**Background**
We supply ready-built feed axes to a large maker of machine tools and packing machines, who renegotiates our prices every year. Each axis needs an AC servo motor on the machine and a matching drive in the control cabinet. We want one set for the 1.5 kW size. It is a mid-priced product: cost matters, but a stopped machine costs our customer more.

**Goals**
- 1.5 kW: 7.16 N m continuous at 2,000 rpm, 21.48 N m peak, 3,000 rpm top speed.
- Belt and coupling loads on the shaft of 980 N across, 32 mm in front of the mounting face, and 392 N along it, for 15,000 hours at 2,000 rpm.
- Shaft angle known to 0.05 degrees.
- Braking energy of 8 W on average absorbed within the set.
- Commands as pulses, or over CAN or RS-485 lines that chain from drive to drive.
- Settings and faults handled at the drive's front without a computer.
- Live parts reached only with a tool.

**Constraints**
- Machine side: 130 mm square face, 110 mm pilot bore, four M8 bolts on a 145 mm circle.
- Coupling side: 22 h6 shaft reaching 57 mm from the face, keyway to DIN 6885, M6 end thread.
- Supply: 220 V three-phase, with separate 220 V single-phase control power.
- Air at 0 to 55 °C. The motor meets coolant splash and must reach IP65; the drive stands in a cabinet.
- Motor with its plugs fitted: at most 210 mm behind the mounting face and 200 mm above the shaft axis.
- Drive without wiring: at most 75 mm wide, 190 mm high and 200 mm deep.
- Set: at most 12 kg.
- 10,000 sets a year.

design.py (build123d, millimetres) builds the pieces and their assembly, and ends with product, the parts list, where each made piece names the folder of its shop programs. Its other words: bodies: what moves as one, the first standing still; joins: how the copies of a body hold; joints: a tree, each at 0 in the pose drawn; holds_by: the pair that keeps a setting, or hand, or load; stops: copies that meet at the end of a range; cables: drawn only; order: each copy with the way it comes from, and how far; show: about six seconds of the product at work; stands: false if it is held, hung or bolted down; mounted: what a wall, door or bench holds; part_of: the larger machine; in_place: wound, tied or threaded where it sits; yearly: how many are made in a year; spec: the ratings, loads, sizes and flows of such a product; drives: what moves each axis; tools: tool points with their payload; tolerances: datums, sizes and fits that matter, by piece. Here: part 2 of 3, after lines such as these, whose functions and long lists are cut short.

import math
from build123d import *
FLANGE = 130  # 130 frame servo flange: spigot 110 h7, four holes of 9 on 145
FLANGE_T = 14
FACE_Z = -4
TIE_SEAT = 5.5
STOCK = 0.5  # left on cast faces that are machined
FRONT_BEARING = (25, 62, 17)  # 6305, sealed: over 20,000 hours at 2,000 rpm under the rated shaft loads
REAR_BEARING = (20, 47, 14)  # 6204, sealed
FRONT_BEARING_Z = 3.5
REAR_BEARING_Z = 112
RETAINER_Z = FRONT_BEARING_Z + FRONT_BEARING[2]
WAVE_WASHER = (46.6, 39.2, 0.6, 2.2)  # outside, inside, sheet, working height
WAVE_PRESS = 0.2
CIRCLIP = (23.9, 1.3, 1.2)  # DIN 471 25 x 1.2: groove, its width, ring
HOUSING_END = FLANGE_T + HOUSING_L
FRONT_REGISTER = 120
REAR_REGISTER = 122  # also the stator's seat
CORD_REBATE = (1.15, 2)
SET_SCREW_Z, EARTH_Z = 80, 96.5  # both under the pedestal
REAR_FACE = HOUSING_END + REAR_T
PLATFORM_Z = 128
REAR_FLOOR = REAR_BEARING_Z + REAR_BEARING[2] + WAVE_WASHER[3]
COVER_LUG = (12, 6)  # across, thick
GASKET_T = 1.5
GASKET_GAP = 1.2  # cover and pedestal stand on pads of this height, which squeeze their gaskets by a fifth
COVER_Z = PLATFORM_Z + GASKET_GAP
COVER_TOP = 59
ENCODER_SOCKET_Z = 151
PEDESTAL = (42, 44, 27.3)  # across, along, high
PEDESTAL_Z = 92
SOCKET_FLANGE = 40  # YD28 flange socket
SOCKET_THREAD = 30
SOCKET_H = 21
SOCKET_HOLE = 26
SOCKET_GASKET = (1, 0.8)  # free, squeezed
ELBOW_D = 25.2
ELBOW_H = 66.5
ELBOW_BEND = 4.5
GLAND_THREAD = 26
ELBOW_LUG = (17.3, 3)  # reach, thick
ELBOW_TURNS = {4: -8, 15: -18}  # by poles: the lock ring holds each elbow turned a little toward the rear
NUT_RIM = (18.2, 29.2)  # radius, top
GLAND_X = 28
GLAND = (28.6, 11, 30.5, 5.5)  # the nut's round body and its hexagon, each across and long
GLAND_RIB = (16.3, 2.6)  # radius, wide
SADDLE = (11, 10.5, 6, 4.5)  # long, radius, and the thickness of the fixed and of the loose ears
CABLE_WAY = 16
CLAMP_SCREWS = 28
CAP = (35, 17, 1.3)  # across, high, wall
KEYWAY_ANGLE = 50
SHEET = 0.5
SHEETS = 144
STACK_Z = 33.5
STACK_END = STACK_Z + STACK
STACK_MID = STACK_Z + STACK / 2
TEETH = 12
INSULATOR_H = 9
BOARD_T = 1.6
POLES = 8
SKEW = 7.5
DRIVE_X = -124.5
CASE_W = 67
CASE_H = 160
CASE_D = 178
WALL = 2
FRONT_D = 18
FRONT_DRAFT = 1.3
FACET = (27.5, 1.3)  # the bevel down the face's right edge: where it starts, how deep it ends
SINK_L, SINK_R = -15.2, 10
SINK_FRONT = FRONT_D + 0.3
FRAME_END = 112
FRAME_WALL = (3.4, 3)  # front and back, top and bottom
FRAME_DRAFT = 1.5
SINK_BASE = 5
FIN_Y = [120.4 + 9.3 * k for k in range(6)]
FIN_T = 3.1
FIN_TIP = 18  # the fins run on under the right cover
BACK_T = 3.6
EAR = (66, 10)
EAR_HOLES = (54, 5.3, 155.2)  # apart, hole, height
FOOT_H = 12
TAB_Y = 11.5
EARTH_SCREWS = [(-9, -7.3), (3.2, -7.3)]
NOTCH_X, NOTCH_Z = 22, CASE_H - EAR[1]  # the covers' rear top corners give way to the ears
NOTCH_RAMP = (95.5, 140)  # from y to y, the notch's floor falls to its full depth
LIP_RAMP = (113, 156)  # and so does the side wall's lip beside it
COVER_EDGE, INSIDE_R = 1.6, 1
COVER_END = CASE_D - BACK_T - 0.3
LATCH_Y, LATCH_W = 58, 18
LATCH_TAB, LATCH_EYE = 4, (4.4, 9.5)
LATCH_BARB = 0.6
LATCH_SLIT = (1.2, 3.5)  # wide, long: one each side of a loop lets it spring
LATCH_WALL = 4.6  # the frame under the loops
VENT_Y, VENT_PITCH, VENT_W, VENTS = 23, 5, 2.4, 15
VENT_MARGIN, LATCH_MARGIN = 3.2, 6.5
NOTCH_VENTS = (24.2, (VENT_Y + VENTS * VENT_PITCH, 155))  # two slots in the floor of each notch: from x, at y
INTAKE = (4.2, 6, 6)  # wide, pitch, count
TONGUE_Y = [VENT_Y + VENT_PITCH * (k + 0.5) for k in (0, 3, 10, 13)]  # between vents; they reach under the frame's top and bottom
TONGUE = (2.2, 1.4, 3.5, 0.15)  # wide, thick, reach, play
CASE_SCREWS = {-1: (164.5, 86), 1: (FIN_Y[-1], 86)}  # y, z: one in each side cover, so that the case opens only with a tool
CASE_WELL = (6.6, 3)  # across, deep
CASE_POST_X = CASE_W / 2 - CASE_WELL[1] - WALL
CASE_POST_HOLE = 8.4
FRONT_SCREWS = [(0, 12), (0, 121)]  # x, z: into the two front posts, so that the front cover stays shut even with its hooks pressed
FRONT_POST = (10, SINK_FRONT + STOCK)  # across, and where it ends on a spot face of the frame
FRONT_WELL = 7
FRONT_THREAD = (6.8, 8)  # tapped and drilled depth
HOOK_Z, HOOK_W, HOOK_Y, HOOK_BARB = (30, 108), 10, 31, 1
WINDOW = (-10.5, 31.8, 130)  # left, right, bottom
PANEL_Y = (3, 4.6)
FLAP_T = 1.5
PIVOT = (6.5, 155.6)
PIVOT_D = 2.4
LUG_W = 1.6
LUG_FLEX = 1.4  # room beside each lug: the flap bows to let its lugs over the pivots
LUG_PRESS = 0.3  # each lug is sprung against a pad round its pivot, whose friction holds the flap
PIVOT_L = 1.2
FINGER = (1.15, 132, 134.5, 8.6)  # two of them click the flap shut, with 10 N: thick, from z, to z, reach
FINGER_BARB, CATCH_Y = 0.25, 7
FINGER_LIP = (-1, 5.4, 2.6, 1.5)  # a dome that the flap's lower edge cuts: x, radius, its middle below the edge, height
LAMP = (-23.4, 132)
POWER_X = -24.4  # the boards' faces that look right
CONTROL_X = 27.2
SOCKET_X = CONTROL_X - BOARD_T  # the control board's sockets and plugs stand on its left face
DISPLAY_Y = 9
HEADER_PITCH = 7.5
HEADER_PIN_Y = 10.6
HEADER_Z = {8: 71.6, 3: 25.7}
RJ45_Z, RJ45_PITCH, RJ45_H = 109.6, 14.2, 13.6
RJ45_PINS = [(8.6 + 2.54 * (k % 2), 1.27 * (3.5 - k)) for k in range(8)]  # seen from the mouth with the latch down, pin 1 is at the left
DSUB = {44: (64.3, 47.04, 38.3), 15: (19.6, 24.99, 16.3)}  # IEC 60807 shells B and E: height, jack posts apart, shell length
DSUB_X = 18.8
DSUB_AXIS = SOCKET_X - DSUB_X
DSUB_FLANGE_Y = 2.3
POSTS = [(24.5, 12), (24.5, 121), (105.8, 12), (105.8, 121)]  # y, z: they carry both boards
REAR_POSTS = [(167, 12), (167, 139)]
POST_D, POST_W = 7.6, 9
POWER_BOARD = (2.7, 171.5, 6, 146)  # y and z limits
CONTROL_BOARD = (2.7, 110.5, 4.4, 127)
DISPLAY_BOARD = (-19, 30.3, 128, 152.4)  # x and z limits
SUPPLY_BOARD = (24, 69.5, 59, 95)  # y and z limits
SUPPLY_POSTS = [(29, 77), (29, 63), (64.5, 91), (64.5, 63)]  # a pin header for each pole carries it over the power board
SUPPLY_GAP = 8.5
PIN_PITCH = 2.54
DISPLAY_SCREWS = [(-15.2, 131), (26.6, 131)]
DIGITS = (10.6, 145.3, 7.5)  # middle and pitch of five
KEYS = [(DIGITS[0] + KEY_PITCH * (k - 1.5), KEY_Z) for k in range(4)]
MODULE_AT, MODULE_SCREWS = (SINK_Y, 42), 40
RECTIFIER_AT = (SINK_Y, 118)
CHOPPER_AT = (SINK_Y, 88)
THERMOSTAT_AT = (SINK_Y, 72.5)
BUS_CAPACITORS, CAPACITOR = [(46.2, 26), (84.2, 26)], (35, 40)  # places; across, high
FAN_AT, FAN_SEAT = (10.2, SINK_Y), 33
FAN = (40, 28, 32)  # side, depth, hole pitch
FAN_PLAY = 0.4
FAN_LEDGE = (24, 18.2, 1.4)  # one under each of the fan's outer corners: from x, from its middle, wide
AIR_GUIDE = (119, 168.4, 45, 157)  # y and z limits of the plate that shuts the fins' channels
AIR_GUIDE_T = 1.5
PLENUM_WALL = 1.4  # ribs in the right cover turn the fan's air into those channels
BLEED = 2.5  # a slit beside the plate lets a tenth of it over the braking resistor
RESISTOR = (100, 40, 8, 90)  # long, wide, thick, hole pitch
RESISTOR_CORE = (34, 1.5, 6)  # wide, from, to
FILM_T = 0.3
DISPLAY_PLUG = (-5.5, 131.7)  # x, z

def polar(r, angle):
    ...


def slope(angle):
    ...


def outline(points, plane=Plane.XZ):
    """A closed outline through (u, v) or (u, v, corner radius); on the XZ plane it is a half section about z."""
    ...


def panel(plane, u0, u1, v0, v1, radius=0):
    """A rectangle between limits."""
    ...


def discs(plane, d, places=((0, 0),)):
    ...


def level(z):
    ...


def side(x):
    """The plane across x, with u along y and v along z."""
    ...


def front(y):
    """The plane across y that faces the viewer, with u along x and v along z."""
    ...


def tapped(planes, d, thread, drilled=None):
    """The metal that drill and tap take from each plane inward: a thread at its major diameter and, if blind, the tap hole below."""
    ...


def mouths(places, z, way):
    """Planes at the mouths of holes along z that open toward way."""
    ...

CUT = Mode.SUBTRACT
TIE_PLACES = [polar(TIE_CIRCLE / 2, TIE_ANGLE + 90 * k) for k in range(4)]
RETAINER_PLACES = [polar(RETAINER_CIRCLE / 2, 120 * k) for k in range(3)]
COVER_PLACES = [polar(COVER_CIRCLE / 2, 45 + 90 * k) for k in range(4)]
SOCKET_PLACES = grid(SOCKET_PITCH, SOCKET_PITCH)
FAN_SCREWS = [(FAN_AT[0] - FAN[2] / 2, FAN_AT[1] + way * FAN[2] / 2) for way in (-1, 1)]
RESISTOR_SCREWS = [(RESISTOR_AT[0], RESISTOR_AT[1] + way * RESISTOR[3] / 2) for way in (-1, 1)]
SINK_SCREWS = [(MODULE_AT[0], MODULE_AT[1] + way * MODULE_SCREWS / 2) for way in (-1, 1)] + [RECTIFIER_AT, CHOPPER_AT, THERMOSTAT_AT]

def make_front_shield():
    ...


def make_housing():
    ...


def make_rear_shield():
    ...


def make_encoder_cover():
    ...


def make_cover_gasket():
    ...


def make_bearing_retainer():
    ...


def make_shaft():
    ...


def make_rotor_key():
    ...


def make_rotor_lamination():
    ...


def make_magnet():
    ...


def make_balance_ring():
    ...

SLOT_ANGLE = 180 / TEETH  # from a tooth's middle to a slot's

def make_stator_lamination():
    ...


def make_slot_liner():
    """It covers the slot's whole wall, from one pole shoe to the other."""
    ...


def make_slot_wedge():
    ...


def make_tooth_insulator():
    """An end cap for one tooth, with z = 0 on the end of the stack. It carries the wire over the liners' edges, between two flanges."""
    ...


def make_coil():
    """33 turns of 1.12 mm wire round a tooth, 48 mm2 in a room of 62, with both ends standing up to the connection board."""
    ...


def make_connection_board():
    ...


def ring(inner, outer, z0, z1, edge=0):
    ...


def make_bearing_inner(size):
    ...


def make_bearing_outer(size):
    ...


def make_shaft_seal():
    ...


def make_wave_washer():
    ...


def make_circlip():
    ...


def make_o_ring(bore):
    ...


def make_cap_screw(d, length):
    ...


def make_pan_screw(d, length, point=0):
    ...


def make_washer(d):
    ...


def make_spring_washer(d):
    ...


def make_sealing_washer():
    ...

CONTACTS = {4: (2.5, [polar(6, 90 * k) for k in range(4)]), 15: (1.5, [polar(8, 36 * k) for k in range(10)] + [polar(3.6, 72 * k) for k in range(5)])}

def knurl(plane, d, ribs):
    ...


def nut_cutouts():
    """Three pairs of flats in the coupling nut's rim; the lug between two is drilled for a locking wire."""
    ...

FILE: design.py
def make_plug(poles):
    """Coupling nut, lock ring and elbow, on the socket's axis; the cable leaves toward +x."""
    (pin, places), (rim, top), (reach, thick) = CONTACTS[poles], NUT_RIM, ELBOW_LUG
    r, bend = ELBOW_D / 2, Vector(ELBOW_BEND, 0, ELBOW_H - ELBOW_BEND)
    with BuildSketch(level(bend.Z)) as knee:
        Circle(r)
        with Locations((ELBOW_BEND, 0)):
            Rectangle(ELBOW_D, 2 * ELBOW_D, align=(Align.MIN, Align.CENTER), mode=CUT)
    with BuildPart() as plug:
        coupling = [(SOCKET_THREAD / 2, SOCKET_H), (SOCKET_THREAD / 2, 11.2), (rim - 0.6, 11.2), (rim, 11.8), (rim, top - 1.8, 1.5), (rim - 2.6, top), (14.5, top)]
        neck = [(14.5, 30.2), (13.7, 30.9), (14.5, 31.6), (13.7, 32.3), (14.5, 33), (14.5, 34.2)]
        lock = [(16.2, 34.2), (16.7, 34.7), (16.7, 48.5), (16.2, 49), (14.8, 49), (14.8, 47), (13, 47), (13, 53), (r - 0.2, 53.4), (r, 54)]
        revolve(outline([(0, 8), (12.4, 8), (12.4, SOCKET_H), *coupling, *neck, *lock, (r, bend.Z), (0, bend.Z)]), Axis.Z)
        for low, high, d in ((15.3, 22.2, 37.8), (38, 45.6, 34.8)):
            with BuildSketch(level(low)):
                add(knurl(Plane.XY, d, 64))
                Circle(d / 2 - 2, mode=CUT)
            extrude(amount=high - low)
        add(nut_cutouts(), mode=CUT)
        revolve(knee.sketch, Axis(bend, (0, 1, 0)), 90)
        # the wire's other lug, on the elbow's back
        extrude(outline([(1 - r, 50.8), (-reach, 50.8, 0.5), (-reach, 54.2, 1), (1 - r, 58)]), thick / 2, both=True)
        extrude(discs(Plane.XZ, 1, [(2 - reach, 53)]), thick, both=True, mode=CUT)
        crests = [(GLAND_X - 6 + 0.75 * k, ELBOW_H + GLAND_THREAD / 2 - 0.8 * (k % 2 == 0)) for k in range(8)]
        leg = [(bend.X, ELBOW_H), (bend.X, ELBOW_H + r), (GLAND_X - 6.5, ELBOW_H + r), *crests, (GLAND_X + 8, ELBOW_H + GLAND_THREAD / 2), (GLAND_X + 8, ELBOW_H + 9), (15, ELBOW_H + 9), (15, ELBOW_H)]
        revolve(outline(leg), Axis((0, 0, ELBOW_H), (1, 0, 0)))
        extrude(Rot(0, 0, -ELBOW_TURNS[poles]) * discs(level(8), pin, places), 9, mode=CUT)
    return plug.part


def saddle(thick, long):
    """An arch with two ears, which lie on y = 0."""
    with BuildPart() as half:
        with BuildSketch(Plane.XZ):
            SlotCenterToCenter(CLAMP_SCREWS, long)
        extrude(amount=-thick)
        fillet(half.edges().group_by(Axis.Y)[-1], 0.8)
        Cylinder(SADDLE[1], long, 180, align=(Align.CENTER, Align.MIN, Align.CENTER))
        Cylinder(CABLE_WAY / 2, long, mode=CUT)
    return half.part


def make_cable_clamp(gap, screw):
    """The plug's gland nut with its two saddles, which stand apart by gap, and their screws; z runs along the cable."""
    (body, head, flats, hexagon), (rib, wide), (long, _, fixed, loose) = GLAND, GLAND_RIB, SADDLE
    middle = head + hexagon + long / 2
    with BuildPart() as clamp:
        revolve(outline([(GLAND_THREAD / 2, 0), (body / 2 - 0.6, 0), (body / 2, 0.6), (body / 2, head), (CABLE_WAY / 2, head), (CABLE_WAY / 2, 8.5), (GLAND_THREAD / 2, 8.5)]), Axis.Z)
        for k in range(6):
            extrude(Rot(0, 0, 60 * k) * outline([(body / 2 - 0.5, 0.7), (rib, 2.8), (rib, head), (body / 2 - 0.5, head)]), wide / 2, both=True)
        with BuildSketch(level(head)):
            RegularPolygon(flats / 2, 6, major_radius=False)
            Circle(CABLE_WAY / 2, mode=CUT)
        extrude(amount=hexagon)
        # the fixed saddle grows from the nut, the loose one hangs on the screws
        add([Pos(0, 0, middle) * saddle(fixed, long), Pos(0, -gap, middle) * Rot(0, 0, 180) * saddle(loose, long - 0.8)])
        for way, seat in ((1, fixed), (-1, gap + loose)):
            with Locations(Plane((-way * CLAMP_SCREWS / 2, way * seat, middle), z_dir=(0, way, 0))):
                add(make_pan_screw(4, screw))
    return clamp.part


def make_dust_cap(strap, tilt):
    """Flange gasket, strap and cap in one; the strap's points end at the cap's rim, and its mouth looks up by tilt."""
    (d, high, wall), (free, squeezed) = CAP, SOCKET_GASKET
    rim = Vector(strap[-1][0], 0, strap[-1][1])
    mouth = Vector(1, 0, 0).rotate(Axis.Y, -tilt)
    down = mouth.rotate(Axis.Y, 90)
    base = Plane(rim + down * (d / 2 - 1), x_dir=down, z_dir=mouth)
    with BuildPart() as cap:
        with BuildSketch(level(-(free + squeezed) / 2)):
            RectangleRounded(SOCKET_FLANGE, SOCKET_FLANGE, 3.5)
            Circle(SOCKET_HOLE / 2, mode=CUT)
            with Locations(*SOCKET_PLACES):
                Circle(1.7, mode=CUT)
        extrude(amount=free)
        path = Edge.make_spline([(x, 0, z) for x, z in ((SOCKET_FLANGE / 2 - 1, -squeezed / 2), *strap)], tangents=[(1, 0, 0), down])
        sweep(panel(Plane(path @ 0, x_dir=(0, 1, 0), z_dir=(1, 0, 0)), -3, 3, -0.4, 0.4), path)
        with Locations(base):
            add(ring(d - 2 * wall, d, 0, high))
        extrude(discs(base.offset(-0.8), d + 1), 2)
        extrude(panel(base.offset(1.2), d / 2 - 1, d / 2 + 4.5, -4, 4, 2), 1.5)  # the pull tab
    return cap.part


# ------------------------------------------------------------------ drive: chassis
MID_Z = CASE_H / 2
LATCH_FLOOR = MID_Z - WALL - 0.15  # from the case's middle height
BACK_Y = CASE_D - BACK_T
POST_THREAD, FAN_THREAD = (7.5, 9.5), (8, 9.5)  # tapped and drilled depth


def both_ends(points):
    """An outline given from the case's middle height, at the top and again at the bottom."""
    return [[(p[0], MID_Z + way * p[1], *p[2:]) for p in points] for way in (1, -1)]


def fan_bay():
    reach = FAN[0] / 2 + FAN_PLAY
    with BuildPart() as bay:
        extrude(panel(level(FAN_SEAT), SINK_L + SINK_BASE - 0.1, FIN_TIP + 3, FAN_AT[1] - reach, FAN_AT[1] + reach), -FAN_SEAT - 2 * FOOT_H, taper=-1.5)
    return bay.part


def fin():
    """Its ends stand flush with the case as far as the right cover, where a round shoulder ducks under that cover's walls; y = 0 is its middle."""
    root, shoulder = SINK_L + SINK_BASE - 0.5, SINK_R - 0.3
    top, bottom = both_ends([(root, MID_Z - 0.2), (shoulder, MID_Z - 0.8, 1.8), (shoulder, MID_Z - 2.8), (FIN_TIP, MID_Z - 3.1)])
    with BuildPart() as blade:
        extrude(panel(side(root), -FIN_T / 2, FIN_T / 2, -WALL, CASE_H + WALL), FIN_TIP - root, taper=1.6)
        extrude(outline(top + bottom[::-1]), FIN_T, both=True, mode=Mode.INTERSECT)
    return blade.part


def chassis_casting():
    """A frame round the capacitors and a finned plate behind it; the dies part on the plate's left face."""
    left, wide, root = side(SINK_L), SINK_R - SINK_L, SINK_L + SINK_BASE
    ends, rims = FRAME_WALL
    with BuildPart() as chassis:
        extrude(panel(left, SINK_FRONT, FRAME_END, 0, CASE_H, 1), wide, taper=0.8)
        extrude(panel(left, FRAME_END - 2, CASE_D + 1, 0, CASE_H), SINK_BASE, taper=0.8)
        extrude(panel(left, SINK_FRONT + ends, FRAME_END - ends, rims, CASE_H - rims, 2), wide, taper=-FRAME_DRAFT, mode=CUT)
        for low, high in ((0.5, LATCH_WALL), (CASE_H - LATCH_WALL, CASE_H - 0.5)):
            extrude(panel(left, LATCH_Y - LATCH_W / 2 - 2, LATCH_Y + LATCH_W / 2 + 2, low, high), wide, taper=FRAME_DRAFT)
        notch = panel(side(DISPLAY_PLUG[0] - 5), SINK_FRONT - 1, SINK_FRONT + ends + 1, DISPLAY_PLUG[1] - 4.5, DISPLAY_PLUG[1] + 5.5)
        extrude(notch, wide, taper=-2, mode=CUT)  # for the display's plug and cable
        with Locations(*[(0, y) for y in FIN_Y]):
            add(fin())
        # back wall with the two ears and a slotted foot
        extrude(panel(left, BACK_Y, CASE_D + 1, -FOOT_H, CASE_H), wide, taper=0.8)
        extrude(panel(left, BACK_Y, CASE_D + 1, CASE_H - EAR[1], CASE_H), EAR[0] / 2 - SINK_L, taper=0.8)
        extrude(panel(left, BACK_Y, CASE_D + 1, CASE_H - EAR[1], CASE_H), -EAR[0] / 2 - SINK_L, taper=0.8)
        extrude(panel(front(CASE_D), -CASE_W, CASE_W, -2 * FOOT_H, 2 * CASE_H), -2, mode=CUT)
        apart, hole, high = EAR_HOLES
        extrude(discs(front(CASE_D), hole + 0.3, [(-apart / 2, high), (apart / 2, high)]), BACK_T, taper=3, mode=CUT)
        middle = (SINK_L + SINK_R) / 2
        extrude(panel(front(CASE_D), middle - hole / 2 - 0.15, middle + hole / 2 + 0.15, -2 * FOOT_H, -3, hole / 2), BACK_T, taper=3, mode=CUT)
        # earth tab
        extrude(outline([(TAB_Y, -FOOT_H, 1), (TAB_Y + 5.5, -FOOT_H, 1), (TAB_Y + 5.5, -3.6, 1), (SINK_FRONT + 5, -3.6, 1), (SINK_FRONT + 5, 2),
                         (SINK_FRONT, 2), (SINK_FRONT, -0.4), (TAB_Y, -0.4, 1)], left), wide, taper=0.8)
        # posts for boards and covers, resistor and fan bosses, and the pad for the power parts
        for y, z in POSTS:
            span = (SINK_FRONT + 0.4, y + POST_W / 2) if y < LATCH_Y else (y - POST_W / 2, FRAME_END - 0.4)
            extrude(panel(left, *span, z - POST_W / 2, z + POST_W / 2, 3.4), SOCKET_X - SINK_L, taper=1.2)
        extrude(discs(left, POST_D - 0.2, POSTS + REAR_POSTS), POWER_X - STOCK - SINK_L, taper=2)
        extrude(discs(left, POST_D - 0.2, [CASE_SCREWS[-1]]), -CASE_POST_X - SINK_L, taper=2)
        extrude(discs(side(root - 0.5), POST_D + 0.6, [CASE_SCREWS[1]]), CASE_POST_X - root + 0.5, taper=1.2)
        extrude(discs(side(root - 0.5), POST_D, RESISTOR_SCREWS), FIN_TIP - root + 0.5, taper=1.2)
        extrude(panel(left, *SINK_PAD, 3), SINK_PAD_X - STOCK - SINK_L, taper=8)
        for x, y in FAN_SCREWS:
            extrude(panel(side(root - 0.5), y - 3.8, y + 3.8, FAN_SEAT - 2, FAN_SEAT + 12, 1), x + 4.5 - root, taper=3)
        add(fan_bay(), mode=CUT)
        # a recess with a barb for each of the covers' loops
        for edge, out in ((SINK_L, -1), (SINK_R, 1)):
            for sense in (1, -1):
                recess = panel(level(MID_Z + sense * LATCH_FLOOR), edge + out * 2, edge - out * (LATCH_TAB + 0.3), LATCH_Y - LATCH_W / 2 - 0.3, LATCH_Y + LATCH_W / 2 + 0.3)
                extrude(recess, sense * 3, taper=-5, mode=CUT)
            catch, tip, crest = edge - out * 0.8, edge + out * 3, MID_Z - WALL + LATCH_BARB
            for barb in both_ends([(catch, LATCH_FLOOR - 1.9), (tip, LATCH_FLOOR - 1.7), (tip, LATCH_FLOOR - 0.2), (catch + out, crest), (catch, crest)]):
                extrude(outline(barb, front(LATCH_Y)), LATCH_EYE[1] / 2 - 0.5, both=True)
    return chassis.part


SINK_PAD = (MODULE_AT[0] - 15, MODULE_AT[0] + 15, 16, 137)
SINK_PAD_X = SINK_L - 0.8
SINK_THREAD = 5.8


def make_chassis():
    across = lambda places, x, way: [Plane((x, y, z), z_dir=(way, 0, 0)) for y, z in places]
    with BuildPart() as chassis:
        add(chassis_casting())
        extrude(panel(side(SINK_PAD_X), SINK_PAD[0] - 1, SINK_PAD[1] + 1, SINK_PAD[2] - 1, SINK_PAD[3] + 1), -1, mode=CUT)
        extrude(discs(side(POWER_X), POST_D + 2, POSTS + REAR_POSTS), -1, mode=CUT)
        add(tapped(across(POSTS + REAR_POSTS, POWER_X, -1), 3, *POST_THREAD), mode=CUT)
        add(tapped(across(POSTS, SOCKET_X, 1) + across(RESISTOR_SCREWS, FIN_TIP, 1), 3, *POST_THREAD), mode=CUT)
        for out, place in CASE_SCREWS.items():
            add(tapped(across([place], out * CASE_POST_X, out), 3, *POST_THREAD), mode=CUT)
        add(tapped(across(SINK_SCREWS, SINK_PAD_X, -1), 3, SINK_THREAD), mode=CUT)
        extrude(discs(front(FRONT_POST[1]), FRONT_POST[0] + 0.8, FRONT_SCREWS), 1, mode=CUT)
        add(tapped([Plane((x, FRONT_POST[1], z), z_dir=(0, -1, 0)) for x, z in FRONT_SCREWS], 3, *FRONT_THREAD), mode=CUT)
        add(tapped(mouths(FAN_SCREWS, FAN_SEAT, -1), 3, *FAN_THREAD), mode=CUT)
        extrude(discs(front(TAB_Y), 4, EARTH_SCREWS), -6, mode=CUT)
    return chassis.part


def air_guide_shape():
    y, z = CASE_SCREWS[1]
    with BuildSketch() as shape:
        add(panel(Plane.XY, *AIR_GUIDE, 2))
        with Locations((y + CASE_POST_HOLE / 2, z)):
            SlotCenterToCenter(CASE_POST_HOLE, CASE_POST_HOLE, mode=CUT)
        with Locations(*RESISTOR_SCREWS):
            Circle(1.7, mode=CUT)
    return shape.sketch


def make_air_guide():
    """It lies on the tips of the fins, flat in the boards' frame, and passes them the heat of the braking resistor."""
    with BuildPart() as guide:
        extrude(air_guide_shape(), AIR_GUIDE_T)
    return guide.part


# ------------------------------------------------------------------ drive: covers
def cover_rim(out):
    """Where the side cover meets the chassis; out is -1 for the left one and 1 for the right one."""
    return SINK_L if out < 0 else SINK_R


def skin_face(part, out):
    return part.faces().sort_by(Axis.X)[0 if out < 0 else -1]


def side_cover_room(out):
    """The hollow of a side cover, open to the chassis and to the front: of full height as far as the notch, and lower under it."""
    rim, back, top, (start, end) = cover_rim(out), COVER_END - WALL - 0.1, CASE_H - WALL, NOTCH_RAMP
    corner = INSIDE_R + 0.5
    full = [(back, top, corner)]
    lowered = [(start, top, 10), (end, NOTCH_Z - WALL, 10), (back, NOTCH_Z - WALL, corner)]
    with BuildPart() as room:
        for reach, roof in ((NOTCH_X - WALL, full), (CASE_W / 2 - WALL, lowered)):
            with BuildPart() as bay:
                extrude(outline([(0, WALL), (0, top), *roof, (back, WALL, corner)], side(rim)), out * reach - rim, taper=0.7)
                fillet(skin_face(bay, out).edges().sort_by(Axis.Y)[1:], INSIDE_R)
    return room.part


def vents(out, top):
    """Slots as (from x, to x, y, width): shorter beside the latch and, on top, beside the right ear."""
    rim, (wide, pitch, count) = cover_rim(out), INTAKE
    near, far = rim + out * VENT_MARGIN, out * (CASE_W / 2 - VENT_MARGIN)
    rows = [VENT_Y + VENT_PITCH * k for k in range(2 * VENTS)]
    slots = [(rim + out * LATCH_MARGIN if abs(y - LATCH_Y) < LATCH_W / 2 + VENT_W else near, far, y, VENT_W) for y in rows[:VENTS]]
    if out > 0 and top:
        slots += [(near, NOTCH_X - VENT_MARGIN, y, VENT_W) for y in rows[VENTS:]]
    if out > 0 and not top:  # the fan's intake
        slots += [(x0, x1, FAN_AT[1] + pitch * (k - (count - 1) / 2), wide) for k in range(count) for x0, x1 in ((-7, 8.5), (11.5, far))]
    return slots


def cover_plan(out):
    rim, skin = cover_rim(out), out * CASE_W / 2
    return [(rim, SINK_FRONT + 0.1), (skin, FRONT_D + 0.1), (skin, COVER_END), (rim, COVER_END - 0.3)]


def ear_notch(out):
    """A trough with round corners that runs down a ramp to the ear, between the cover's top and the lip of its side wall."""
    lip, lean, (start, end) = CASE_W / 2 - WALL, 2 * EAR[1] * slope(1), NOTCH_RAMP
    section = [(out * (NOTCH_X - lean), 2 * EAR[1]), (out * NOTCH_X, 0, 2), (out * lip, 0, INSIDE_R), (out * (lip + lean), 2 * EAR[1])]
    with BuildPart() as notch:
        foot = Pos(0, end, NOTCH_Z) * outline(section)
        for run in (Vector(0, start - end, CASE_H - NOTCH_Z) * 1.1, Vector(0, CASE_D - end, 0)):
            extrude(foot, run.length, dir=run.normalized())
    return notch.part


def cover_tongue(out):
    """A rib on the bottom wall whose end reaches over the frame's wall, and so keeps the loop down on its barb; y = 0 is its middle."""
    (wide, thick, reach, play), rim, wall = TONGUE, cover_rim(out), out * (CASE_W / 2 - WALL + 0.2)
    low, tip = FRAME_WALL[1] - (rim - SINK_L) * slope(FRAME_DRAFT) + play, rim - out * reach
    with BuildPart() as tongue:
        extrude(outline([(wall, WALL - 0.2), (rim, WALL - 0.2), (rim, low), (tip, low + 0.4), (tip, low + thick), (wall, low + thick + 0.3)]), wide, both=True)
        extrude(panel(side(wall), -wide / 2, wide / 2, 0, 2 * LATCH_WALL), tip - wall, taper=0.6, mode=Mode.INTERSECT)
    return tongue.part


def fan_ribs():
    """Two cheeks beside the fan, a roof that ends at the slit beside the air guide, and two ledges under the fan."""
    reach, roof, t, wall = FAN[0] / 2 + FAN_PLAY, AIR_GUIDE[2] - 0.2, PLENUM_WALL, CASE_W / 2 - WALL + 0.1
    (tip, aside, wide), middle, deep = FAN_LEDGE, FAN_AT[1], FIN_TIP + 0.3 - wall
    with BuildPart() as ribs:
        extrude(panel(side(wall), middle - reach - t, middle + reach + t, FAN_SEAT - 4, roof), deep, taper=0.55)
        fillet(ribs.edges().filter_by(lambda edge: edge.length < reach and edge.center().Z > roof - 1), INSIDE_R + t)
        extrude(panel(side(wall), middle - reach, middle + reach, 0, roof - t, INSIDE_R), deep, taper=-0.55, mode=CUT)
        extrude(panel(side(FIN_TIP), middle - reach + 2, middle + reach - 2, FAN_SEAT, roof + 2), AIR_GUIDE_T + BLEED, taper=5, mode=CUT)
        for y in (middle - aside, middle + aside):
            extrude(panel(side(wall), y - wide / 2, y + wide / 2, WALL - 0.2, FAN_SEAT - FAN[1]), tip - wall, taper=0.6)
    return ribs.part


def case_well(out):
    with BuildPart() as well:
        extrude(discs(side(out * CASE_W / 2), CASE_WELL[0], [CASE_SCREWS[out]]), -out * CASE_WELL[1], taper=2)
    return well.part


def make_side_cover(out):
    rim, skin = cover_rim(out), out * CASE_W / 2
    with BuildPart() as cover:
        extrude(outline(cover_plan(out), Plane.XY), CASE_H)
        beside_lip = [(0, CASE_H), (LIP_RAMP[0], CASE_H, 20), (LIP_RAMP[1], NOTCH_Z, 20), (CASE_D, NOTCH_Z), (CASE_D, CASE_H + 1), (0, CASE_H + 1)]
        extrude(outline(beside_lip, side(skin)), -out * 2 * WALL, mode=CUT)
        fillet(skin_face(cover, out).edges().filter_by(Axis.Z, reverse=True), COVER_EDGE)
        add(ear_notch(out), mode=CUT)
        add(side_cover_room(out), mode=CUT)
        if out > 0:  # a tongue closes the chassis under the fan
            tip = SINK_L + SINK_BASE + 0.5
            extrude(outline([(tip, 0), (rim, 0), (rim, WALL), (tip, WALL - 0.25)], front(FAN_AT[1])), FAN[0] / 2, both=True)
            add(fan_ribs())
        tongue = cover_tongue(out)
        for y in TONGUE_Y:
            add([Pos(0, y, 0) * tongue, Pos(0, y, CASE_H) * Rot(180, 0, 0) * tongue])
        extrude(discs(side(skin - out), CASE_WELL[0] + 2 * WALL, [CASE_SCREWS[out]]), out * CASE_POST_X - skin + out, taper=2)
        add(case_well(out), mode=CUT)
        for y in NOTCH_VENTS[1]:
            extrude(panel(level(CASE_H), out * NOTCH_VENTS[0], skin - out * VENT_MARGIN, y - VENT_W / 2, y + VENT_W / 2, 0.6), -EAR[1] - 2 * WALL, mode=CUT)
        extrude(discs(side(skin), 3.4, [CASE_SCREWS[out]]), out * CASE_POST_X - skin, mode=CUT)
        for z, top in ((CASE_H - WALL, True), (0, False)):
            extrude(panel(level(z), rim + out, rim - out * LATCH_TAB, LATCH_Y - LATCH_W / 2, LATCH_Y + LATCH_W / 2, 0.8), WALL)
            eye = rim - out * 0.9
            extrude(panel(level(z - 0.5), eye, eye + out * LATCH_EYE[0], LATCH_Y - LATCH_EYE[1] / 2, LATCH_Y + LATCH_EYE[1] / 2), WALL + 1, mode=CUT)
            with BuildSketch(level(z - 0.5)):
                for x0, x1, y, wide in vents(out, top):
                    with Locations(((x0 + x1) / 2, y)):
                        RectangleRounded(abs(x1 - x0), wide, 0.6)
                with Locations((rim, LATCH_Y)):
                    with GridLocations(0, LATCH_W + LATCH_SLIT[0], 1, 2):
                        Rectangle(2 * LATCH_SLIT[1], LATCH_SLIT[0])
            extrude(amount=WALL + 1, mode=CUT)
        for z in HOOK_Z:  # windows for the front cover's hooks
            extrude(panel(side(skin), HOOK_Y - 0.1, HOOK_Y + 4, z - HOOK_W / 2 - 0.2, z + HOOK_W / 2 + 0.2), -out * WALL, mode=CUT)
    return cover.part


def front_openings():
    """Windows for the connectors as (x0, x1, z0, z1)."""
    headers = [(POWER_X - 0.4, POWER_X + 12.4, z - n * HEADER_PITCH / 2 - 0.9, z + n * HEADER_PITCH / 2 + 0.9) for n, z in HEADER_Z.items()]
    dsubs = [(DSUB_X - 5.1, DSUB_X + 5.1, z - posts / 2 - 3.7, z + posts / 2 + 3.3) for z, posts, _ in DSUB.values()]
    return headers + dsubs + [(SOCKET_X - RJ45_H - 0.7, SOCKET_X + 0.4, RJ45_Z - 16.2, RJ45_Z + 16.2)]


def facet(depth):
    """What the bevel at the face's right edge takes off, so far behind the face."""
    x, y = FACET
    return outline([(x, depth), (2 * CASE_W / 2 - x, depth + 2 * y), (CASE_W - x, depth - 1), (x, depth - 1)], level(-1))


LUGS = [(WINDOW[0] + LUG_FLEX, 1), (WINDOW[1] - LUG_FLEX, -1)]  # the outer face of each lug of the flap, and the way inward
LUG_SLOTS = [(x - inward * LUG_FLEX, x + inward * (LUG_W + 0.2)) for x, inward in LUGS]  # from the window's edge to the cheek
LUG_SLOT_Z, LUG_SLOT_Y = PIVOT[1] - 4, PIVOT[0] + 4.2
LUG_SLOT = [(0, LUG_SLOT_Z), (PANEL_Y[1], LUG_SLOT_Z), (LUG_SLOT_Y, LUG_SLOT_Z + (LUG_SLOT_Y - PANEL_Y[1]) * slope(5)), (LUG_SLOT_Y, CASE_H + 1), (0, CASE_H + 1)]


def front_cover_room():
    """The hollow of the front cover, behind its face and behind the sunk key panel."""
    with BuildPart() as room:
        extrude(panel(front(FRONT_D), WALL - CASE_W / 2, CASE_W / 2 - WALL, WALL, CASE_H - WALL), FRONT_D - WALL, taper=FRONT_DRAFT)
        extrude(facet(WALL), CASE_H + 2, mode=CUT)
        fillet([edge for edge in room.edges() if edge.center().Y < FRONT_D - 1 and abs(edge.center().X - FACET[0]) > 0.1], INSIDE_R)
        extrude(panel(front(0), WINDOW[0] - 1.7, CASE_W, WINDOW[2] - 1.7, CASE_H + 1), -PANEL_Y[1], taper=1, mode=CUT)
    return room.part


HOOK_X = CASE_W / 2 - WALL - 0.1


def snap_hook(out):
    """It grows from the front cover's side wall, and its barb catches in a window of the side cover."""
    x, root, tip = HOOK_X, WALL - 0.2, HOOK_Y + 3.4
    plan = [(x + 0.4, FRONT_D), (x + 0.4, root), (x - 1.5, root), (x - 1.1, tip), (x - 0.2, tip), (x + 0.1 + HOOK_BARB, HOOK_Y + 0.8), (x + 0.1 + HOOK_BARB, HOOK_Y), (x, HOOK_Y), (x, FRONT_D)]
    with BuildPart() as hook:
        extrude(outline([(out * u, v) for u, v in plan], Plane.XY), HOOK_W, both=True)
        extrude(panel(front(root), -CASE_W, CASE_W, -HOOK_W / 2, HOOK_W / 2), root - tip, taper=0.8, mode=Mode.INTERSECT)
    return hook.part

def make_front_cover():
    left, right, low = WINDOW
    with BuildPart() as cover:
        extrude(panel(front(FRONT_D), -CASE_W / 2, CASE_W / 2, 0, CASE_H, 1.2), FRONT_D, taper=FRONT_DRAFT)
        extrude(facet(0), CASE_H + 2, mode=CUT)
        add(front_cover_room(), mode=CUT)
        # the sunk panel under the flap, with a ledge on which the flap shuts
        extrude(panel(front(0), left, right, low + 1.2, CASE_H + 1), -PANEL_Y[0], mode=CUT)
        extrude(panel(front(0), left, FACET[0], low, low + 2), -FLAP_T, mode=CUT)
        extrude(panel(front(0), FACET[0], right, low, low + 2), -PANEL_Y[0], mode=CUT)
        extrude(outline([(PANEL_Y[0], CASE_H - 1.9), (PANEL_Y[0] + 1.9, CASE_H), (PANEL_Y[0], CASE_H)], side(left)), right - left, mode=CUT)
        x, z, pitch = DIGITS
        extrude(panel(front(0), x - 2.5 * pitch + 0.3, x + 2.5 * pitch - 0.3, z - 4.6, z + 4.6, 0.5), -PANEL_Y[1], mode=CUT)
        extrude(discs(front(0), 3.2, KEYS), -PANEL_Y[1], mode=CUT)
        for (x, z), root in zip(DISPLAY_SCREWS, (WALL, PANEL_Y[1])):
            extrude(discs(front(DISPLAY_Y), 4.6, [(x, z)]), DISPLAY_Y - root + 0.1, taper=-1)
            extrude(discs(front(DISPLAY_Y), 1.8, [(x, z)]), max(5.3, DISPLAY_Y - root), taper=0.5, mode=CUT)
        # a slot, a cheek, a friction pad and a stub pivot for each lug of the flap
        for (edge, cheek), (_, inward) in zip(LUG_SLOTS, LUGS):
            extrude(outline(LUG_SLOT, side(edge)), cheek - edge, mode=CUT)
            extrude(panel(front(PANEL_Y[1]), cheek, cheek + inward * 1.5, PIVOT[1] - 2.6, CASE_H - WALL), PANEL_Y[1] - PIVOT[0] - 2.2)
            extrude(discs(side(cheek), PIVOT_D + 1.5, [PIVOT]), -inward * (0.2 + LUG_PRESS), taper=30)
            extrude(discs(side(cheek), PIVOT_D, [PIVOT]), -inward * PIVOT_L)
        # a slot for each finger of the flap, and behind it the wall over whose edge the finger clicks
        thick, bottom, top, _ = FINGER
        for x, inward in LUGS:
            edge = x - inward * 0.05
            extrude(panel(front(PANEL_Y[1]), edge, edge - inward * 1.3, bottom - 0.5, top + 0.7), PANEL_Y[1] - CATCH_Y)
            extrude(panel(front(PANEL_Y[0]), edge, x + inward * (thick + 0.45), bottom - 0.5, top + 0.7), PANEL_Y[0] - PANEL_Y[1], mode=CUT)
        for x0, x1, z0, z1 in front_openings():
            extrude(panel(front(0), x0, x1, z0, z1, 0.3), -WALL - 0.1, mode=CUT)
        for z, posts, _ in DSUB.values():  # room for the plugs' hoods
            extrude(panel(front(0), DSUB_X - 8.5, DSUB_X + 8.5, z - posts / 2 + 4.6, z + posts / 2 - 4.6, 1.2), -1, taper=10, mode=CUT)
        extrude(discs(front(0), 3.2, [LAMP]), -WALL - 0.1, mode=CUT)
        # a post with a deep well for each front screw
        across, end = FRONT_POST
        extrude(discs(front(end), across, FRONT_SCREWS), end - WALL + 0.1, taper=-0.6)
        extrude(discs(front(0), FRONT_WELL, FRONT_SCREWS), WALL - end, taper=0.5, mode=CUT)
        extrude(discs(front(0), 3.4, FRONT_SCREWS), -end, mode=CUT)
        for out in (-1, 1):
            with Locations(*[(0, 0, z) for z in HOOK_Z]):
                add(snap_hook(out))
    return cover.part


FLAP_TOP = CASE_H - 0.6


def flap_lug(x, inward):
    """A ramp at its tip lifts it over the pivot."""
    face, tip = x + inward * LUG_W, PIVOT[0] + 3.5
    with BuildPart() as lug:
        extrude(outline([(1.2, PIVOT[1] - 3.6), (tip, PIVOT[1] - 3.4, 3), (tip, FLAP_TOP - 0.3, 3), (1.2, FLAP_TOP)], side(x)), inward * LUG_W)
        extrude(panel(front(1.2), x, face, WINDOW[2], CASE_H + 5), -LUG_SLOT_Y, taper=0.6, mode=Mode.INTERSECT)
        extrude(outline([(face, tip - 1.8), (face, tip + 0.1), (face - inward * (PIVOT_L - 0.1), tip + 0.1)], level(WINDOW[2])), CASE_H, mode=CUT)
        extrude(discs(side(x), PIVOT_D + 0.2, [PIVOT]), inward * LUG_W, mode=CUT)
    return lug.part


def flap_finger(x, inward):
    """Its barb has a long ramp to go in and one of 45 degrees to come out."""
    thick, bottom, top, reach = FINGER
    plan = [(-0.06, 1.2), (0, CATCH_Y - 0.05), (-FINGER_BARB, CATCH_Y + FINGER_BARB - 0.05), (-FINGER_BARB + 0.01, CATCH_Y + 0.5), (0.08, reach), (thick - 0.04, reach), (thick + 0.04, 1.2)]
    with BuildPart() as finger:
        extrude(outline([(x + inward * u, v) for u, v in plan], level(bottom)), top - bottom)
        extrude(panel(front(1.2), x - 2, x + 2, bottom, top), -reach, taper=0.6, mode=Mode.INTERSECT)
    return finger.part


def finger_lip(edge):
    x, radius, below, high = FINGER_LIP
    ball = (radius ** 2 + high ** 2) / (2 * high)
    with BuildPart() as lip:
        with Locations((x, ball - high, edge - below)):
            Sphere(ball)
        extrude(panel(front(0), x - radius, x + radius, edge, edge + radius), high, mode=Mode.INTERSECT)
    return lip.part


def make_flap():
    left, right, low, top = WINDOW[0] + 0.2, WINDOW[1] - 0.2, WINDOW[2] + 0.2, FLAP_TOP
    sunk = FACET[1] * (right - FACET[0]) / (CASE_W / 2 - FACET[0])
    with BuildPart() as flap:
        extrude(outline([(left, 0), (FACET[0], 0), (right, sunk), (right, sunk + FLAP_T), (FACET[0], FLAP_T), (left, FLAP_T)], level(low)), top - low)
        add([make(*lug) for make in (flap_lug, flap_finger) for lug in LUGS])
        add(finger_lip(low))
    return flap.part


def make_insulating_sheet():
    """Between the power board and the heat sink, flat in the board's frame."""
    with BuildPart() as sheet:
        with BuildSketch():
            add(panel(Plane.XY, FRAME_END - 0.5, POWER_BOARD[1], POWER_BOARD[2] - 1, POWER_BOARD[3] + 1, 2))
            add(panel(Plane.XY, SINK_PAD[0] - 0.4, SINK_PAD[1] + 0.4, SINK_PAD[2] - 0.4, SINK_PAD[3] + 0.4, 3), mode=CUT)
            for y, z in (*REAR_POSTS, CASE_SCREWS[-1]):
                add(panel(Plane.XY, y - 4.4, y + 10, z - 4.4, z + 4.4, 4), mode=CUT)
        extrude(amount=FILM_T)
    return sheet.part


# ------------------------------------------------------------------ drive: boards and the parts that they carry
# The two upright boards lie with x along the drive's depth and y along its height. Their parts stand on z = 0;
# the control board's sockets are turned over, about x, onto its other face.
HEADER_LEGS = {n: [(HEADER_PIN_Y, HEADER_PITCH * ((n - 1) / 2 - k)) for k in range(n)] for n in HEADER_Z}
MODULE_LEGS = [(12.6, 20.85 - u) for u in (0, 2.35, 5.95, 8.3, 10.65, 14.25, 16.6, 20.2, 22.55, 24.9, 28.5, 30.85, 34.45, 36.8, 39.15, 41.5)] + \
              [(-12.63, 20.85 - u) for u in (41.45, 36.75, 32.05, 27.35, 20.85, 14.35, 9.65, 4.95, 0.25)]  # SDIP-25L
RECTIFIER_LEGS = [(-19, 7.5 * (k - 2)) for k in range(5)]  # GUFP, legs bent down
CHOPPER_LEGS = [(-17, 5), (-17, 0), (-17, -5)]  # TO-220FP, legs spread and bent down
THERMOSTAT_LEGS = [(17, 2.54), (17, -2.54)]  # TO-220, legs bent down
CAPACITOR_LEGS = [(-5, 0), (5, 0)]
LAMP_LEGS = [(8, -1.27), (8, 1.27)]
SUPPLY_PINS = [(-way * PIN_PITCH * k, way * PIN_PITCH / 2) for way in (-1, 1) for k in (-1, 0, 1)]
SUPPLY_LEGS = [(x + u, y + v) for x, y in SUPPLY_POSTS for u, v in SUPPLY_PINS]
RJ45_LEGS = [(x, y + way * RJ45_PITCH / 2) for way in (-1, 1) for x, y in RJ45_PINS]
RJ45_SHIELD = [(4.5, 15.4), (4.5, -15.4)]
DSUB_ROW_Y = DSUB_FLANGE_Y + 13.83
SINK_GAP = SINK_PAD_X - POWER_X


def dsub_legs(poles):
    """Solder legs, three rows at 2.29 pitch, then the two board locks. Seen from the mouth with the wide side up, contact 1 of a socket is at the top right."""
    counts, first = {44: ((15, 15, 14), (15.525, 16.67, 15.525)), 15: ((5, 5, 5), (4.315, 5.46, 4.315))}[poles]
    pins = [(DSUB_ROW_Y - 2.54 * row, 2.29 * k - first[row]) for row in range(3) for k in range(counts[row])]
    return pins, [(DSUB_ROW_Y - 2.54, way * DSUB[poles][1] / 2) for way in (-1, 1)]


def moved(legs, x, y):
    return [(x + u, y + v) for u, v in legs]


def hung(legs, y):
    """The legs of a socket on the control board's other face."""
    return [(u, y - v) for u, v in legs]


def bare_board(limits, holes):
    with BuildPart() as board:
        with BuildSketch():
            add(panel(Plane.XY, *limits, 1.5))
            for d, places in holes:
                with Locations(*places):
                    Circle(d / 2, mode=CUT)
        extrude(amount=BOARD_T)
    return board.part


def make_power_board():
    module = moved(MODULE_LEGS, *MODULE_AT)
    return bare_board(POWER_BOARD, [(3.2, POSTS + REAR_POSTS), (7, SINK_SCREWS), (CASE_POST_HOLE, [CASE_SCREWS[-1]]),
                                    (1.4, [p for n, z in HEADER_Z.items() for p in moved(HEADER_LEGS[n], 0, z)]),
                                    (1.1, module[:16] + moved(CHOPPER_LEGS, *CHOPPER_AT) + moved(THERMOSTAT_LEGS, *THERMOSTAT_AT)),
                                    (1.5, module[16:] + moved(RECTIFIER_LEGS, *RECTIFIER_AT)), (0.9, moved(LAMP_LEGS, 0, LAMP[1])),
                                    (2, [p for at in BUS_CAPACITORS for p in moved(CAPACITOR_LEGS, *at)]), (1, SUPPLY_LEGS)])


def make_supply_board():
    return bare_board(SUPPLY_BOARD, [(1, SUPPLY_LEGS)])


def make_control_board():
    legs = {n: [hung(some, DSUB[n][0]) for some in dsub_legs(n)] for n in DSUB}
    return bare_board(CONTROL_BOARD, [(3.2, POSTS + legs[44][1] + legs[15][1]), (1, legs[44][0] + legs[15][0]), (0.9, hung(RJ45_LEGS, RJ45_Z)), (1.6, hung(RJ45_SHIELD, RJ45_Z))])


def make_display_board():
    return bare_board(DISPLAY_BOARD, [(2.4, DISPLAY_SCREWS)])


LEG_END = level(-BOARD_T - 1.2)


def make_header(poles):
    """A right-angle pin header of 7.5 pitch, with two latch ribs for the wiring plug."""
    half, mouth, high = poles * HEADER_PITCH / 2, side(0.5), 8.7
    ribs = (half - 7.5, 3.2 - half) if poles == 8 else (3.4, 2.4 - half)
    with BuildPart() as header:
        extrude(panel(mouth, -half - 0.3, half + 0.3, 0, high), 12)
        for y in ribs:
            extrude(panel(mouth, y - 1.6, y + 1.6, high - 1, 12), 8)
        extrude(panel(mouth, 0.7 - half, half - 0.7, 2.2, high - 1.1), 8.5, mode=CUT)
        extrude(discs(mouth, 6.4, [(y, 4.2) for _, y in HEADER_LEGS[poles]]), 8.5, mode=CUT)
        for y in ribs:
            extrude(panel(mouth, y - 0.8, y + 0.8, 5, 11.1), 7, mode=CUT)
        extrude(discs(side(2), 1.3, [(y, 4.3) for _, y in HEADER_LEGS[poles]]), 8)
        extrude(discs(LEG_END, 1.2, HEADER_LEGS[poles]), 3)
    return header.part


def make_supply_header():
    with BuildPart() as header:
        for z in (0, SUPPLY_GAP - 2.5):
            with BuildSketch(level(z)):
                RectangleRounded(3 * PIN_PITCH, 2 * PIN_PITCH, 0.4)
            extrude(amount=2.5)
        extrude(discs(level(SUPPLY_GAP / 2), 0.8, SUPPLY_PINS), SUPPLY_GAP / 2 + BOARD_T + 1.2, both=True)
    return header.part


def make_rj45_shell():
    with BuildPart() as shell:
        extrude(panel(side(0.4), -15.7, 15.7, 0, RJ45_H), 15.8)
        extrude(panel(side(0.7), -15.4, 15.4, 0.3, RJ45_H - 0.3), 15.2, mode=CUT)
        for way in (1, -1):
            extrude(rj45_mouth(way, 0.4), 0.3, mode=CUT)
        extrude(discs(LEG_END, 1.3, RJ45_SHIELD), 3)
        extrude(panel(Plane.XY, 7.4, 12.4, -13, 13), 0.3, mode=CUT)
    return shell.part


def rj45_mouth(way, x):
    """IEC 60603-7 opening, latch toward the board."""
    steps = [(5.95, 11.8), (5.95, 4), (3.2, 4), (3.2, 2.2), (2, 2.2), (2, 0.8)]
    return outline([(way * RJ45_PITCH / 2 + u, v) for u, v in steps + [(-u, v) for u, v in steps[::-1]]], side(x))


def make_rj45_body():
    with BuildPart() as body:
        extrude(panel(side(0.7), -15.4, 15.4, 0.3, RJ45_H - 0.3), 15.2)
        for way in (1, -1):
            extrude(rj45_mouth(way, 0.7), 12.5, mode=CUT)
            for k in range(8):  # contact springs
                y = way * RJ45_PITCH / 2 + 1.02 * (k - 3.5)
                extrude(outline([(2, 11.9), (2, 11), (9, 9), (9, 9.4), (2.4, 11.3), (2.4, 11.9)], front(y)), 0.2, both=True)
        extrude(discs(LEG_END, 0.6, RJ45_LEGS), 3.2)
    return body.part


def d_shape(x, long, wide):
    """The D of a D-sub shell, its long side away from the board."""
    low, high, lean = DSUB_AXIS - wide / 2, DSUB_AXIS + wide / 2, wide * slope(10)
    return outline([(lean - long / 2, low, 2), (long / 2 - lean, low, 2), (long / 2, high, 2), (-long / 2, high, 2)], side(x))


def make_dsub_shell(poles):
    _, posts, long = DSUB[poles]
    axis, ends = DSUB_AXIS, [(-posts / 2, DSUB_AXIS), (posts / 2, DSUB_AXIS)]
    with BuildPart() as shell:
        extrude(panel(side(DSUB_FLANGE_Y), -posts / 2 - 2.9, posts / 2 + 2.9, axis - 6.25, axis + 6.25, 1), 0.4)
        extrude(d_shape(DSUB_FLANGE_Y, long + 0.8, 7.9), -6)
        extrude(d_shape(DSUB_FLANGE_Y + 0.4, long - 0.2, 6.9), -6.4, mode=CUT)
        with BuildSketch(side(DSUB_FLANGE_Y)):  # jack posts, 4-40 UNC
            with Locations(*ends):
                RegularPolygon(2.38, 6, major_radius=False)
                Circle(1.3, mode=CUT)
        extrude(amount=-5)
    return shell.part


def make_dsub_body(poles):
    _, posts, long = DSUB[poles]
    axis, (pins, locks) = DSUB_AXIS, dsub_legs(poles)
    with BuildPart() as body:
        extrude(panel(side(DSUB_FLANGE_Y + 0.4), -posts / 2 - 2.9, posts / 2 + 2.9, 0, axis + 6), 4)
        extrude(panel(side(DSUB_FLANGE_Y + 0.4), -posts / 2 - 2.9, posts / 2 + 2.9, 0, 2.5), 15.2)
        extrude(panel(side(DSUB_FLANGE_Y + 0.4), -long / 2, long / 2, 0, axis + 4), 15.2)
        extrude(d_shape(DSUB_FLANGE_Y + 0.4, long - 0.2, 6.9), -6.5)
        extrude(discs(side(DSUB_FLANGE_Y - 6.1), 1.3, [(y, axis - 1.98 * round((DSUB_ROW_Y - x) / 2.54 - 1)) for x, y in pins]), 5, mode=CUT)
        extrude(discs(LEG_END, 0.7, pins), 3)
        extrude(discs(LEG_END, 2.9, locks), 3)
    return body.part


def make_charge_lamp():
    axis = LAMP[0] - POWER_X
    with BuildPart() as lamp:
        revolve(outline([(0.6, axis), (0.6, axis + 1.4, 1.3), (2.6, axis + 1.4), (2.6, axis)]), Axis((0, 0, axis), (1, 0, 0)))
        extrude(panel(side(2.3), -2.3, 2.3, 0, 4), 6.7)
        extrude(discs(LEG_END, 0.6, LAMP_LEGS), 3)
    return lamp.part


def make_key_switch():
    with BuildPart() as switch:
        extrude(panel(Plane.XY, -2.25, 2.25, -2.25, 2.25, 0.3), 3)
        extrude(discs(level(3), 2.5), 4)
        for y in (-1.5, 1.5):
            extrude(panel(Plane.XY, -3.75, 3.75, y - 0.35, y + 0.35), 0.3)
    return switch.part


def make_bus_capacitor():
    r, high = CAPACITOR[0] / 2, CAPACITOR[1]
    with BuildPart() as capacitor:
        revolve(outline([(0, 0), (r, 0, 1), (r, 3), (r - 0.8, 4), (r, 5), (r, high, 1.5), (r - 3, high), (r - 3, high - 0.3), (0, high - 0.3)]), Axis.Z)
        extrude(discs(LEG_END, 1.7, CAPACITOR_LEGS), 3)
    return capacitor.part


def power_part(body, thick, legs, wire, holes):
    """A flat package that lies with its back in thermal paste on the heat sink, and its legs bent down into the board."""
    low = SINK_GAP - thick
    with BuildPart() as part:
        extrude(panel(level(low), *body, 1), thick)
        extrude(discs(level(low), 3.3, holes), thick, mode=CUT)
        for x, y in legs:
            extrude(panel(level(low + 0.5), x + math.copysign(wire / 2, x), x / 2, y - wire / 2, y + wire / 2), 0.6)
        extrude(discs(LEG_END, wire - 0.1, legs), low + BOARD_T + 1.8)
    return part.part


POWER_PART_T = {"module": 5.4, "rectifier": 5.5, "chopper": 4.6, "thermostat": 4.5}


def make_power_module():
    return power_part((-11, 11, -22.6, 22.6), POWER_PART_T["module"], MODULE_LEGS, 0.9, [(0, -MODULE_SCREWS / 2), (0, MODULE_SCREWS / 2)])


def make_rectifier():
    return power_part((-14, 11, -17.5, 17.5), POWER_PART_T["rectifier"], RECTIFIER_LEGS, 1.2, [(0, 0)])


def make_brake_transistor():
    return power_part((-12.6, 3.4, -5.6, 5.6), POWER_PART_T["chopper"], CHOPPER_LEGS, 0.9, [(0, 0)])


def make_thermostat():
    return power_part((-3.4, 12.6, -5.1, 5.1), POWER_PART_T["thermostat"], THERMOSTAT_LEGS, 0.9, [(0, 0)])


def make_resistor_core():
    """The winding, potted in cement, which keeps both leads off the case."""
    wide, low, high = RESISTOR_CORE
    with BuildPart() as core:
        extrude(panel(front(0), -wide / 2, wide / 2, low, high, 1), RESISTOR[3] / 2 - 6, both=True)
    return core.part


def make_braking_resistor():
    long, wide, thick, pitch = RESISTOR
    with BuildPart() as resistor:
        extrude(panel(Plane.XY, -wide / 2, wide / 2, -long / 2, long / 2, 2), 1.5)
        with BuildSketch(front(0)):
            Rectangle(wide, thick, align=(Align.CENTER, Align.MIN))
            with Locations((0, thick)):
                with GridLocations(4, 0, 7, 1):
                    Rectangle(1.6, 2, mode=CUT)
        extrude(amount=pitch / 2 - 6, both=True)
        extrude(discs(Plane.XY, 3.6, [(0, -pitch / 2), (0, pitch / 2)]), 1.5, mode=CUT)
        add(make_resistor_core(), mode=CUT)
    return resistor.part


def make_fan_frame():
    size, deep, pitch = FAN
    with BuildPart() as frame:  # air leaves past the struts, at z = 0
        with BuildSketch():
            RectangleRounded(size, size, 3.4)
            Circle(18.7, mode=CUT)
            with GridLocations(pitch, pitch, 2, 2):
                Circle(1.75, mode=CUT)
        extrude(amount=deep)
        with BuildSketch():
            Circle(10.5)
            with PolarLocations(14.5, 3):
                Rectangle(9.4, 3)
        extrude(amount=2)
    return frame.part


def make_fan_rotor():
    with BuildPart() as blade:
        for r, lean in ((9.4, 58), (18, 40)):
            with BuildSketch(Plane((r, 0, FAN[1] / 2 + 3), x_dir=(0, *polar(1, lean)), z_dir=(1, 0, 0))):
                Rectangle(11 / math.sin(math.radians(lean)), 0.8)
        loft()
        Cylinder(18.1, 2 * FAN[1], mode=Mode.INTERSECT)
    with BuildPart() as rotor:
        extrude(discs(level(2.2), 21), FAN[1] - 2.7)
        with PolarLocations(0, 7):
            add(blade.part)
    return rotor.part


# ------------------------------------------------------------------ places
AXIS_Z = FLANGE / 2
MOTOR = Plane((0, 0, AXIS_Z), x_dir=(-1, 0, 0), z_dir=(0, 1, 0)).location
ROTOR = MOTOR * Rot(0, 0, KEYWAY_ANGLE)
OVER = Rot(180, 0, 0)
ON_HOUSING = Pos(0, PEDESTAL_Z, FLANGE + GASKET_GAP) * Rot(0, 0, 180)
POWER_SOCKET = ON_HOUSING * Pos(0, 0, PEDESTAL[2] + SOCKET_GASKET[1])
ENCODER_SOCKET = Pos(0, ENCODER_SOCKET_Z, AXIS_Z + COVER_TOP + SOCKET_GASKET[1]) * Rot(0, 0, 180)
SOCKETS = (POWER_SOCKET, ENCODER_SOCKET)
POWER_PLUG, ENCODER_PLUG = [socket * Rot(0, 0, turn) for socket, turn in zip(SOCKETS, ELBOW_TURNS.values())]
CLAMP = Plane((GLAND_X, 0, ELBOW_H), x_dir=(0, 0, 1), z_dir=(1, 0, 0)).location
ENCODER_CLAMP_TURN = -110
EARTH_LUG = Pos(0, EARTH_Z, FLANGE) * Rot(0, 0, -90)
SQUEEZE = (GASKET_T - GASKET_GAP) / 2
RING_BOARD_Z = STACK_END + INSULATOR_H
MAGNET_ANGLES = [(way * SKEW / 2 + 360 / POLES * k, z) for way, z in ((1, STACK_Z), (-1, STACK_MID)) for k in range(POLES)]
TOOTH_ANGLES = [360 / TEETH * k for k in range(TEETH)]

DRIVE = Pos(DRIVE_X, 0, FOOT_H)
ON_POWER = DRIVE * side(POWER_X).location
ON_CONTROL = DRIVE * side(CONTROL_X).location
ON_DISPLAY = DRIVE * front(DISPLAY_Y).location
UNDER = Pos(0, 0, -BOARD_T)
ON_FAN = DRIVE * Pos(*FAN_AT, FAN_SEAT) * OVER
ON_FINS = DRIVE * side(FIN_TIP).location
ON_RESISTOR = ON_FINS * Pos(0, 0, AIR_GUIDE_T)
ON_RJ45, ON_SIGNAL, ON_FEEDBACK = [ON_CONTROL * UNDER * Pos(0, z) * OVER for z in (RJ45_Z, DSUB[44][0], DSUB[15][0])]
ON_TAB = DRIVE * front(TAB_Y).location
SINK_SCREW_Z = [SINK_GAP - POWER_PART_T[n] for n in ("module", "module", "rectifier", "chopper", "thermostat")]

if __name__ == "__main__":
    stator_lamination, rotor_lamination, insulator = make_stator_lamination(), make_rotor_lamination(), make_tooth_insulator()
    slot_liner, slot_wedge, supply_header = make_slot_liner(), make_slot_wedge(), make_supply_header()
    coil, magnet, balance_ring = make_coil(), make_magnet(), make_balance_ring()
    m5x20, m4x25, m4x12, m4x10 = make_cap_screw(5, 20), make_cap_screw(4, 25), make_cap_screw(4, 12), make_cap_screw(4, 10)
    m3x5, m3x8, m3x10, m3x35, m4x6 = make_pan_screw(3, 5), make_pan_screw(3, 8), make_pan_screw(3, 10), make_pan_screw(3, 35), make_pan_screw(4, 6)
    m3_washer, m4_washer, st2x6 = make_washer(3), make_washer(4), make_pan_screw(2.2, 6.5, point=1.8)
    bus_capacitor, key_switch, sealing_washer, m3_spring = make_bus_capacitor(), make_key_switch(), make_sealing_washer(), make_spring_washer(3)
    assembly = Compound(children=[
        MOTOR * make_housing(),  # Housing-1
        MOTOR * make_front_shield(),  # Front shield-1
        MOTOR * make_rear_shield(),  # Rear shield-1
        MOTOR * make_encoder_cover(),  # Encoder cover-1
        MOTOR * Pos(0, 0, PLATFORM_Z - SQUEEZE) * make_cover_gasket(),  # Cover gasket-1
        MOTOR * Pos(0, 0, FLANGE_T + CORD_REBATE[1] / 2) * make_o_ring(FRONT_REGISTER),  # Front O-ring-1
        MOTOR * Pos(0, 0, HOUSING_END - CORD_REBATE[1] / 2) * make_o_ring(REAR_REGISTER),  # Rear O-ring-1
        *[MOTOR * Pos(*at, z) * turn * m5x20 for z, turn in ((TIE_SEAT, OVER), (REAR_FACE, Rot())) for at in TIE_PLACES],  # Shield screw, thread lock
        *[MOTOR * Pos(*at, 0) * sealing_washer for at in RETAINER_PLACES],  # Sealing washer
        *[MOTOR * Pos(*at, 0) * OVER * m4x25 for at in RETAINER_PLACES],  # Retainer screw, thread lock
        *[MOTOR * Pos(*at, COVER_Z + COVER_LUG[1]) * m4x12 for at in COVER_PLACES],  # Cover screw, thread lock
        MOTOR * Pos(0, 0, RETAINER_Z) * make_bearing_retainer(),  # Bearing retainer-1
        MOTOR * Pos(0, 0, FACE_Z) * make_shaft_seal(),  # Shaft seal-1
        MOTOR * Pos(0, 0, FRONT_BEARING_Z) * make_bearing_outer(FRONT_BEARING),  # Front bearing outer ring-1
        MOTOR * Pos(0, 0, FRONT_BEARING_Z) * make_bearing_inner(FRONT_BEARING),  # Front bearing inner ring-1
        MOTOR * Pos(0, 0, REAR_BEARING_Z) * make_bearing_outer(REAR_BEARING),  # Rear bearing outer ring-1
        MOTOR * Pos(0, 0, REAR_BEARING_Z) * make_bearing_inner(REAR_BEARING),  # Rear bearing inner ring-1
        MOTOR * Pos(0, 0, REAR_FLOOR - WAVE_WASHER[3] - WAVE_PRESS) * make_wave_washer(),  # Wave washer-1
        *[MOTOR * Pos(0, 0, STACK_Z + SHEET * k) * stator_lamination for k in range(SHEETS)],  # Stator lamination
        *[MOTOR * Rot(0, 0, a) * Pos(0, 0, z) * turn * insulator for z, turn in ((STACK_Z, OVER), (STACK_END, Rot())) for a in TOOTH_ANGLES],  # Tooth insulator
        *[MOTOR * Rot(0, 0, a + SLOT_ANGLE) * Pos(0, 0, STACK_MID) * slot_liner for a in TOOTH_ANGLES],  # Slot liner
        *[MOTOR * Rot(0, 0, a) * Pos(0, 0, STACK_MID) * coil for a in TOOTH_ANGLES],  # Coil
        *[MOTOR * Rot(0, 0, a + SLOT_ANGLE) * Pos(0, 0, STACK_MID) * slot_wedge for a in TOOTH_ANGLES],  # Slot wedge
        MOTOR * Pos(0, 0, RING_BOARD_Z) * make_connection_board(),  # Connection board-1
        ROTOR * make_shaft(),  # Shaft-1
        ROTOR * Pos(0, 0, FRONT_BEARING_Z - CIRCLIP[2]) * make_circlip(),  # Circlip-1
        ROTOR * Pos(0, 0, STACK_MID) * make_rotor_key(),  # Rotor key-1
        *[ROTOR * Pos(0, 0, STACK_Z + SHEET * k) * (Rot() if k < SHEETS / 2 else Pos(0, 0, SHEET) * OVER) * rotor_lamination for k in range(SHEETS)],  # Rotor lamination
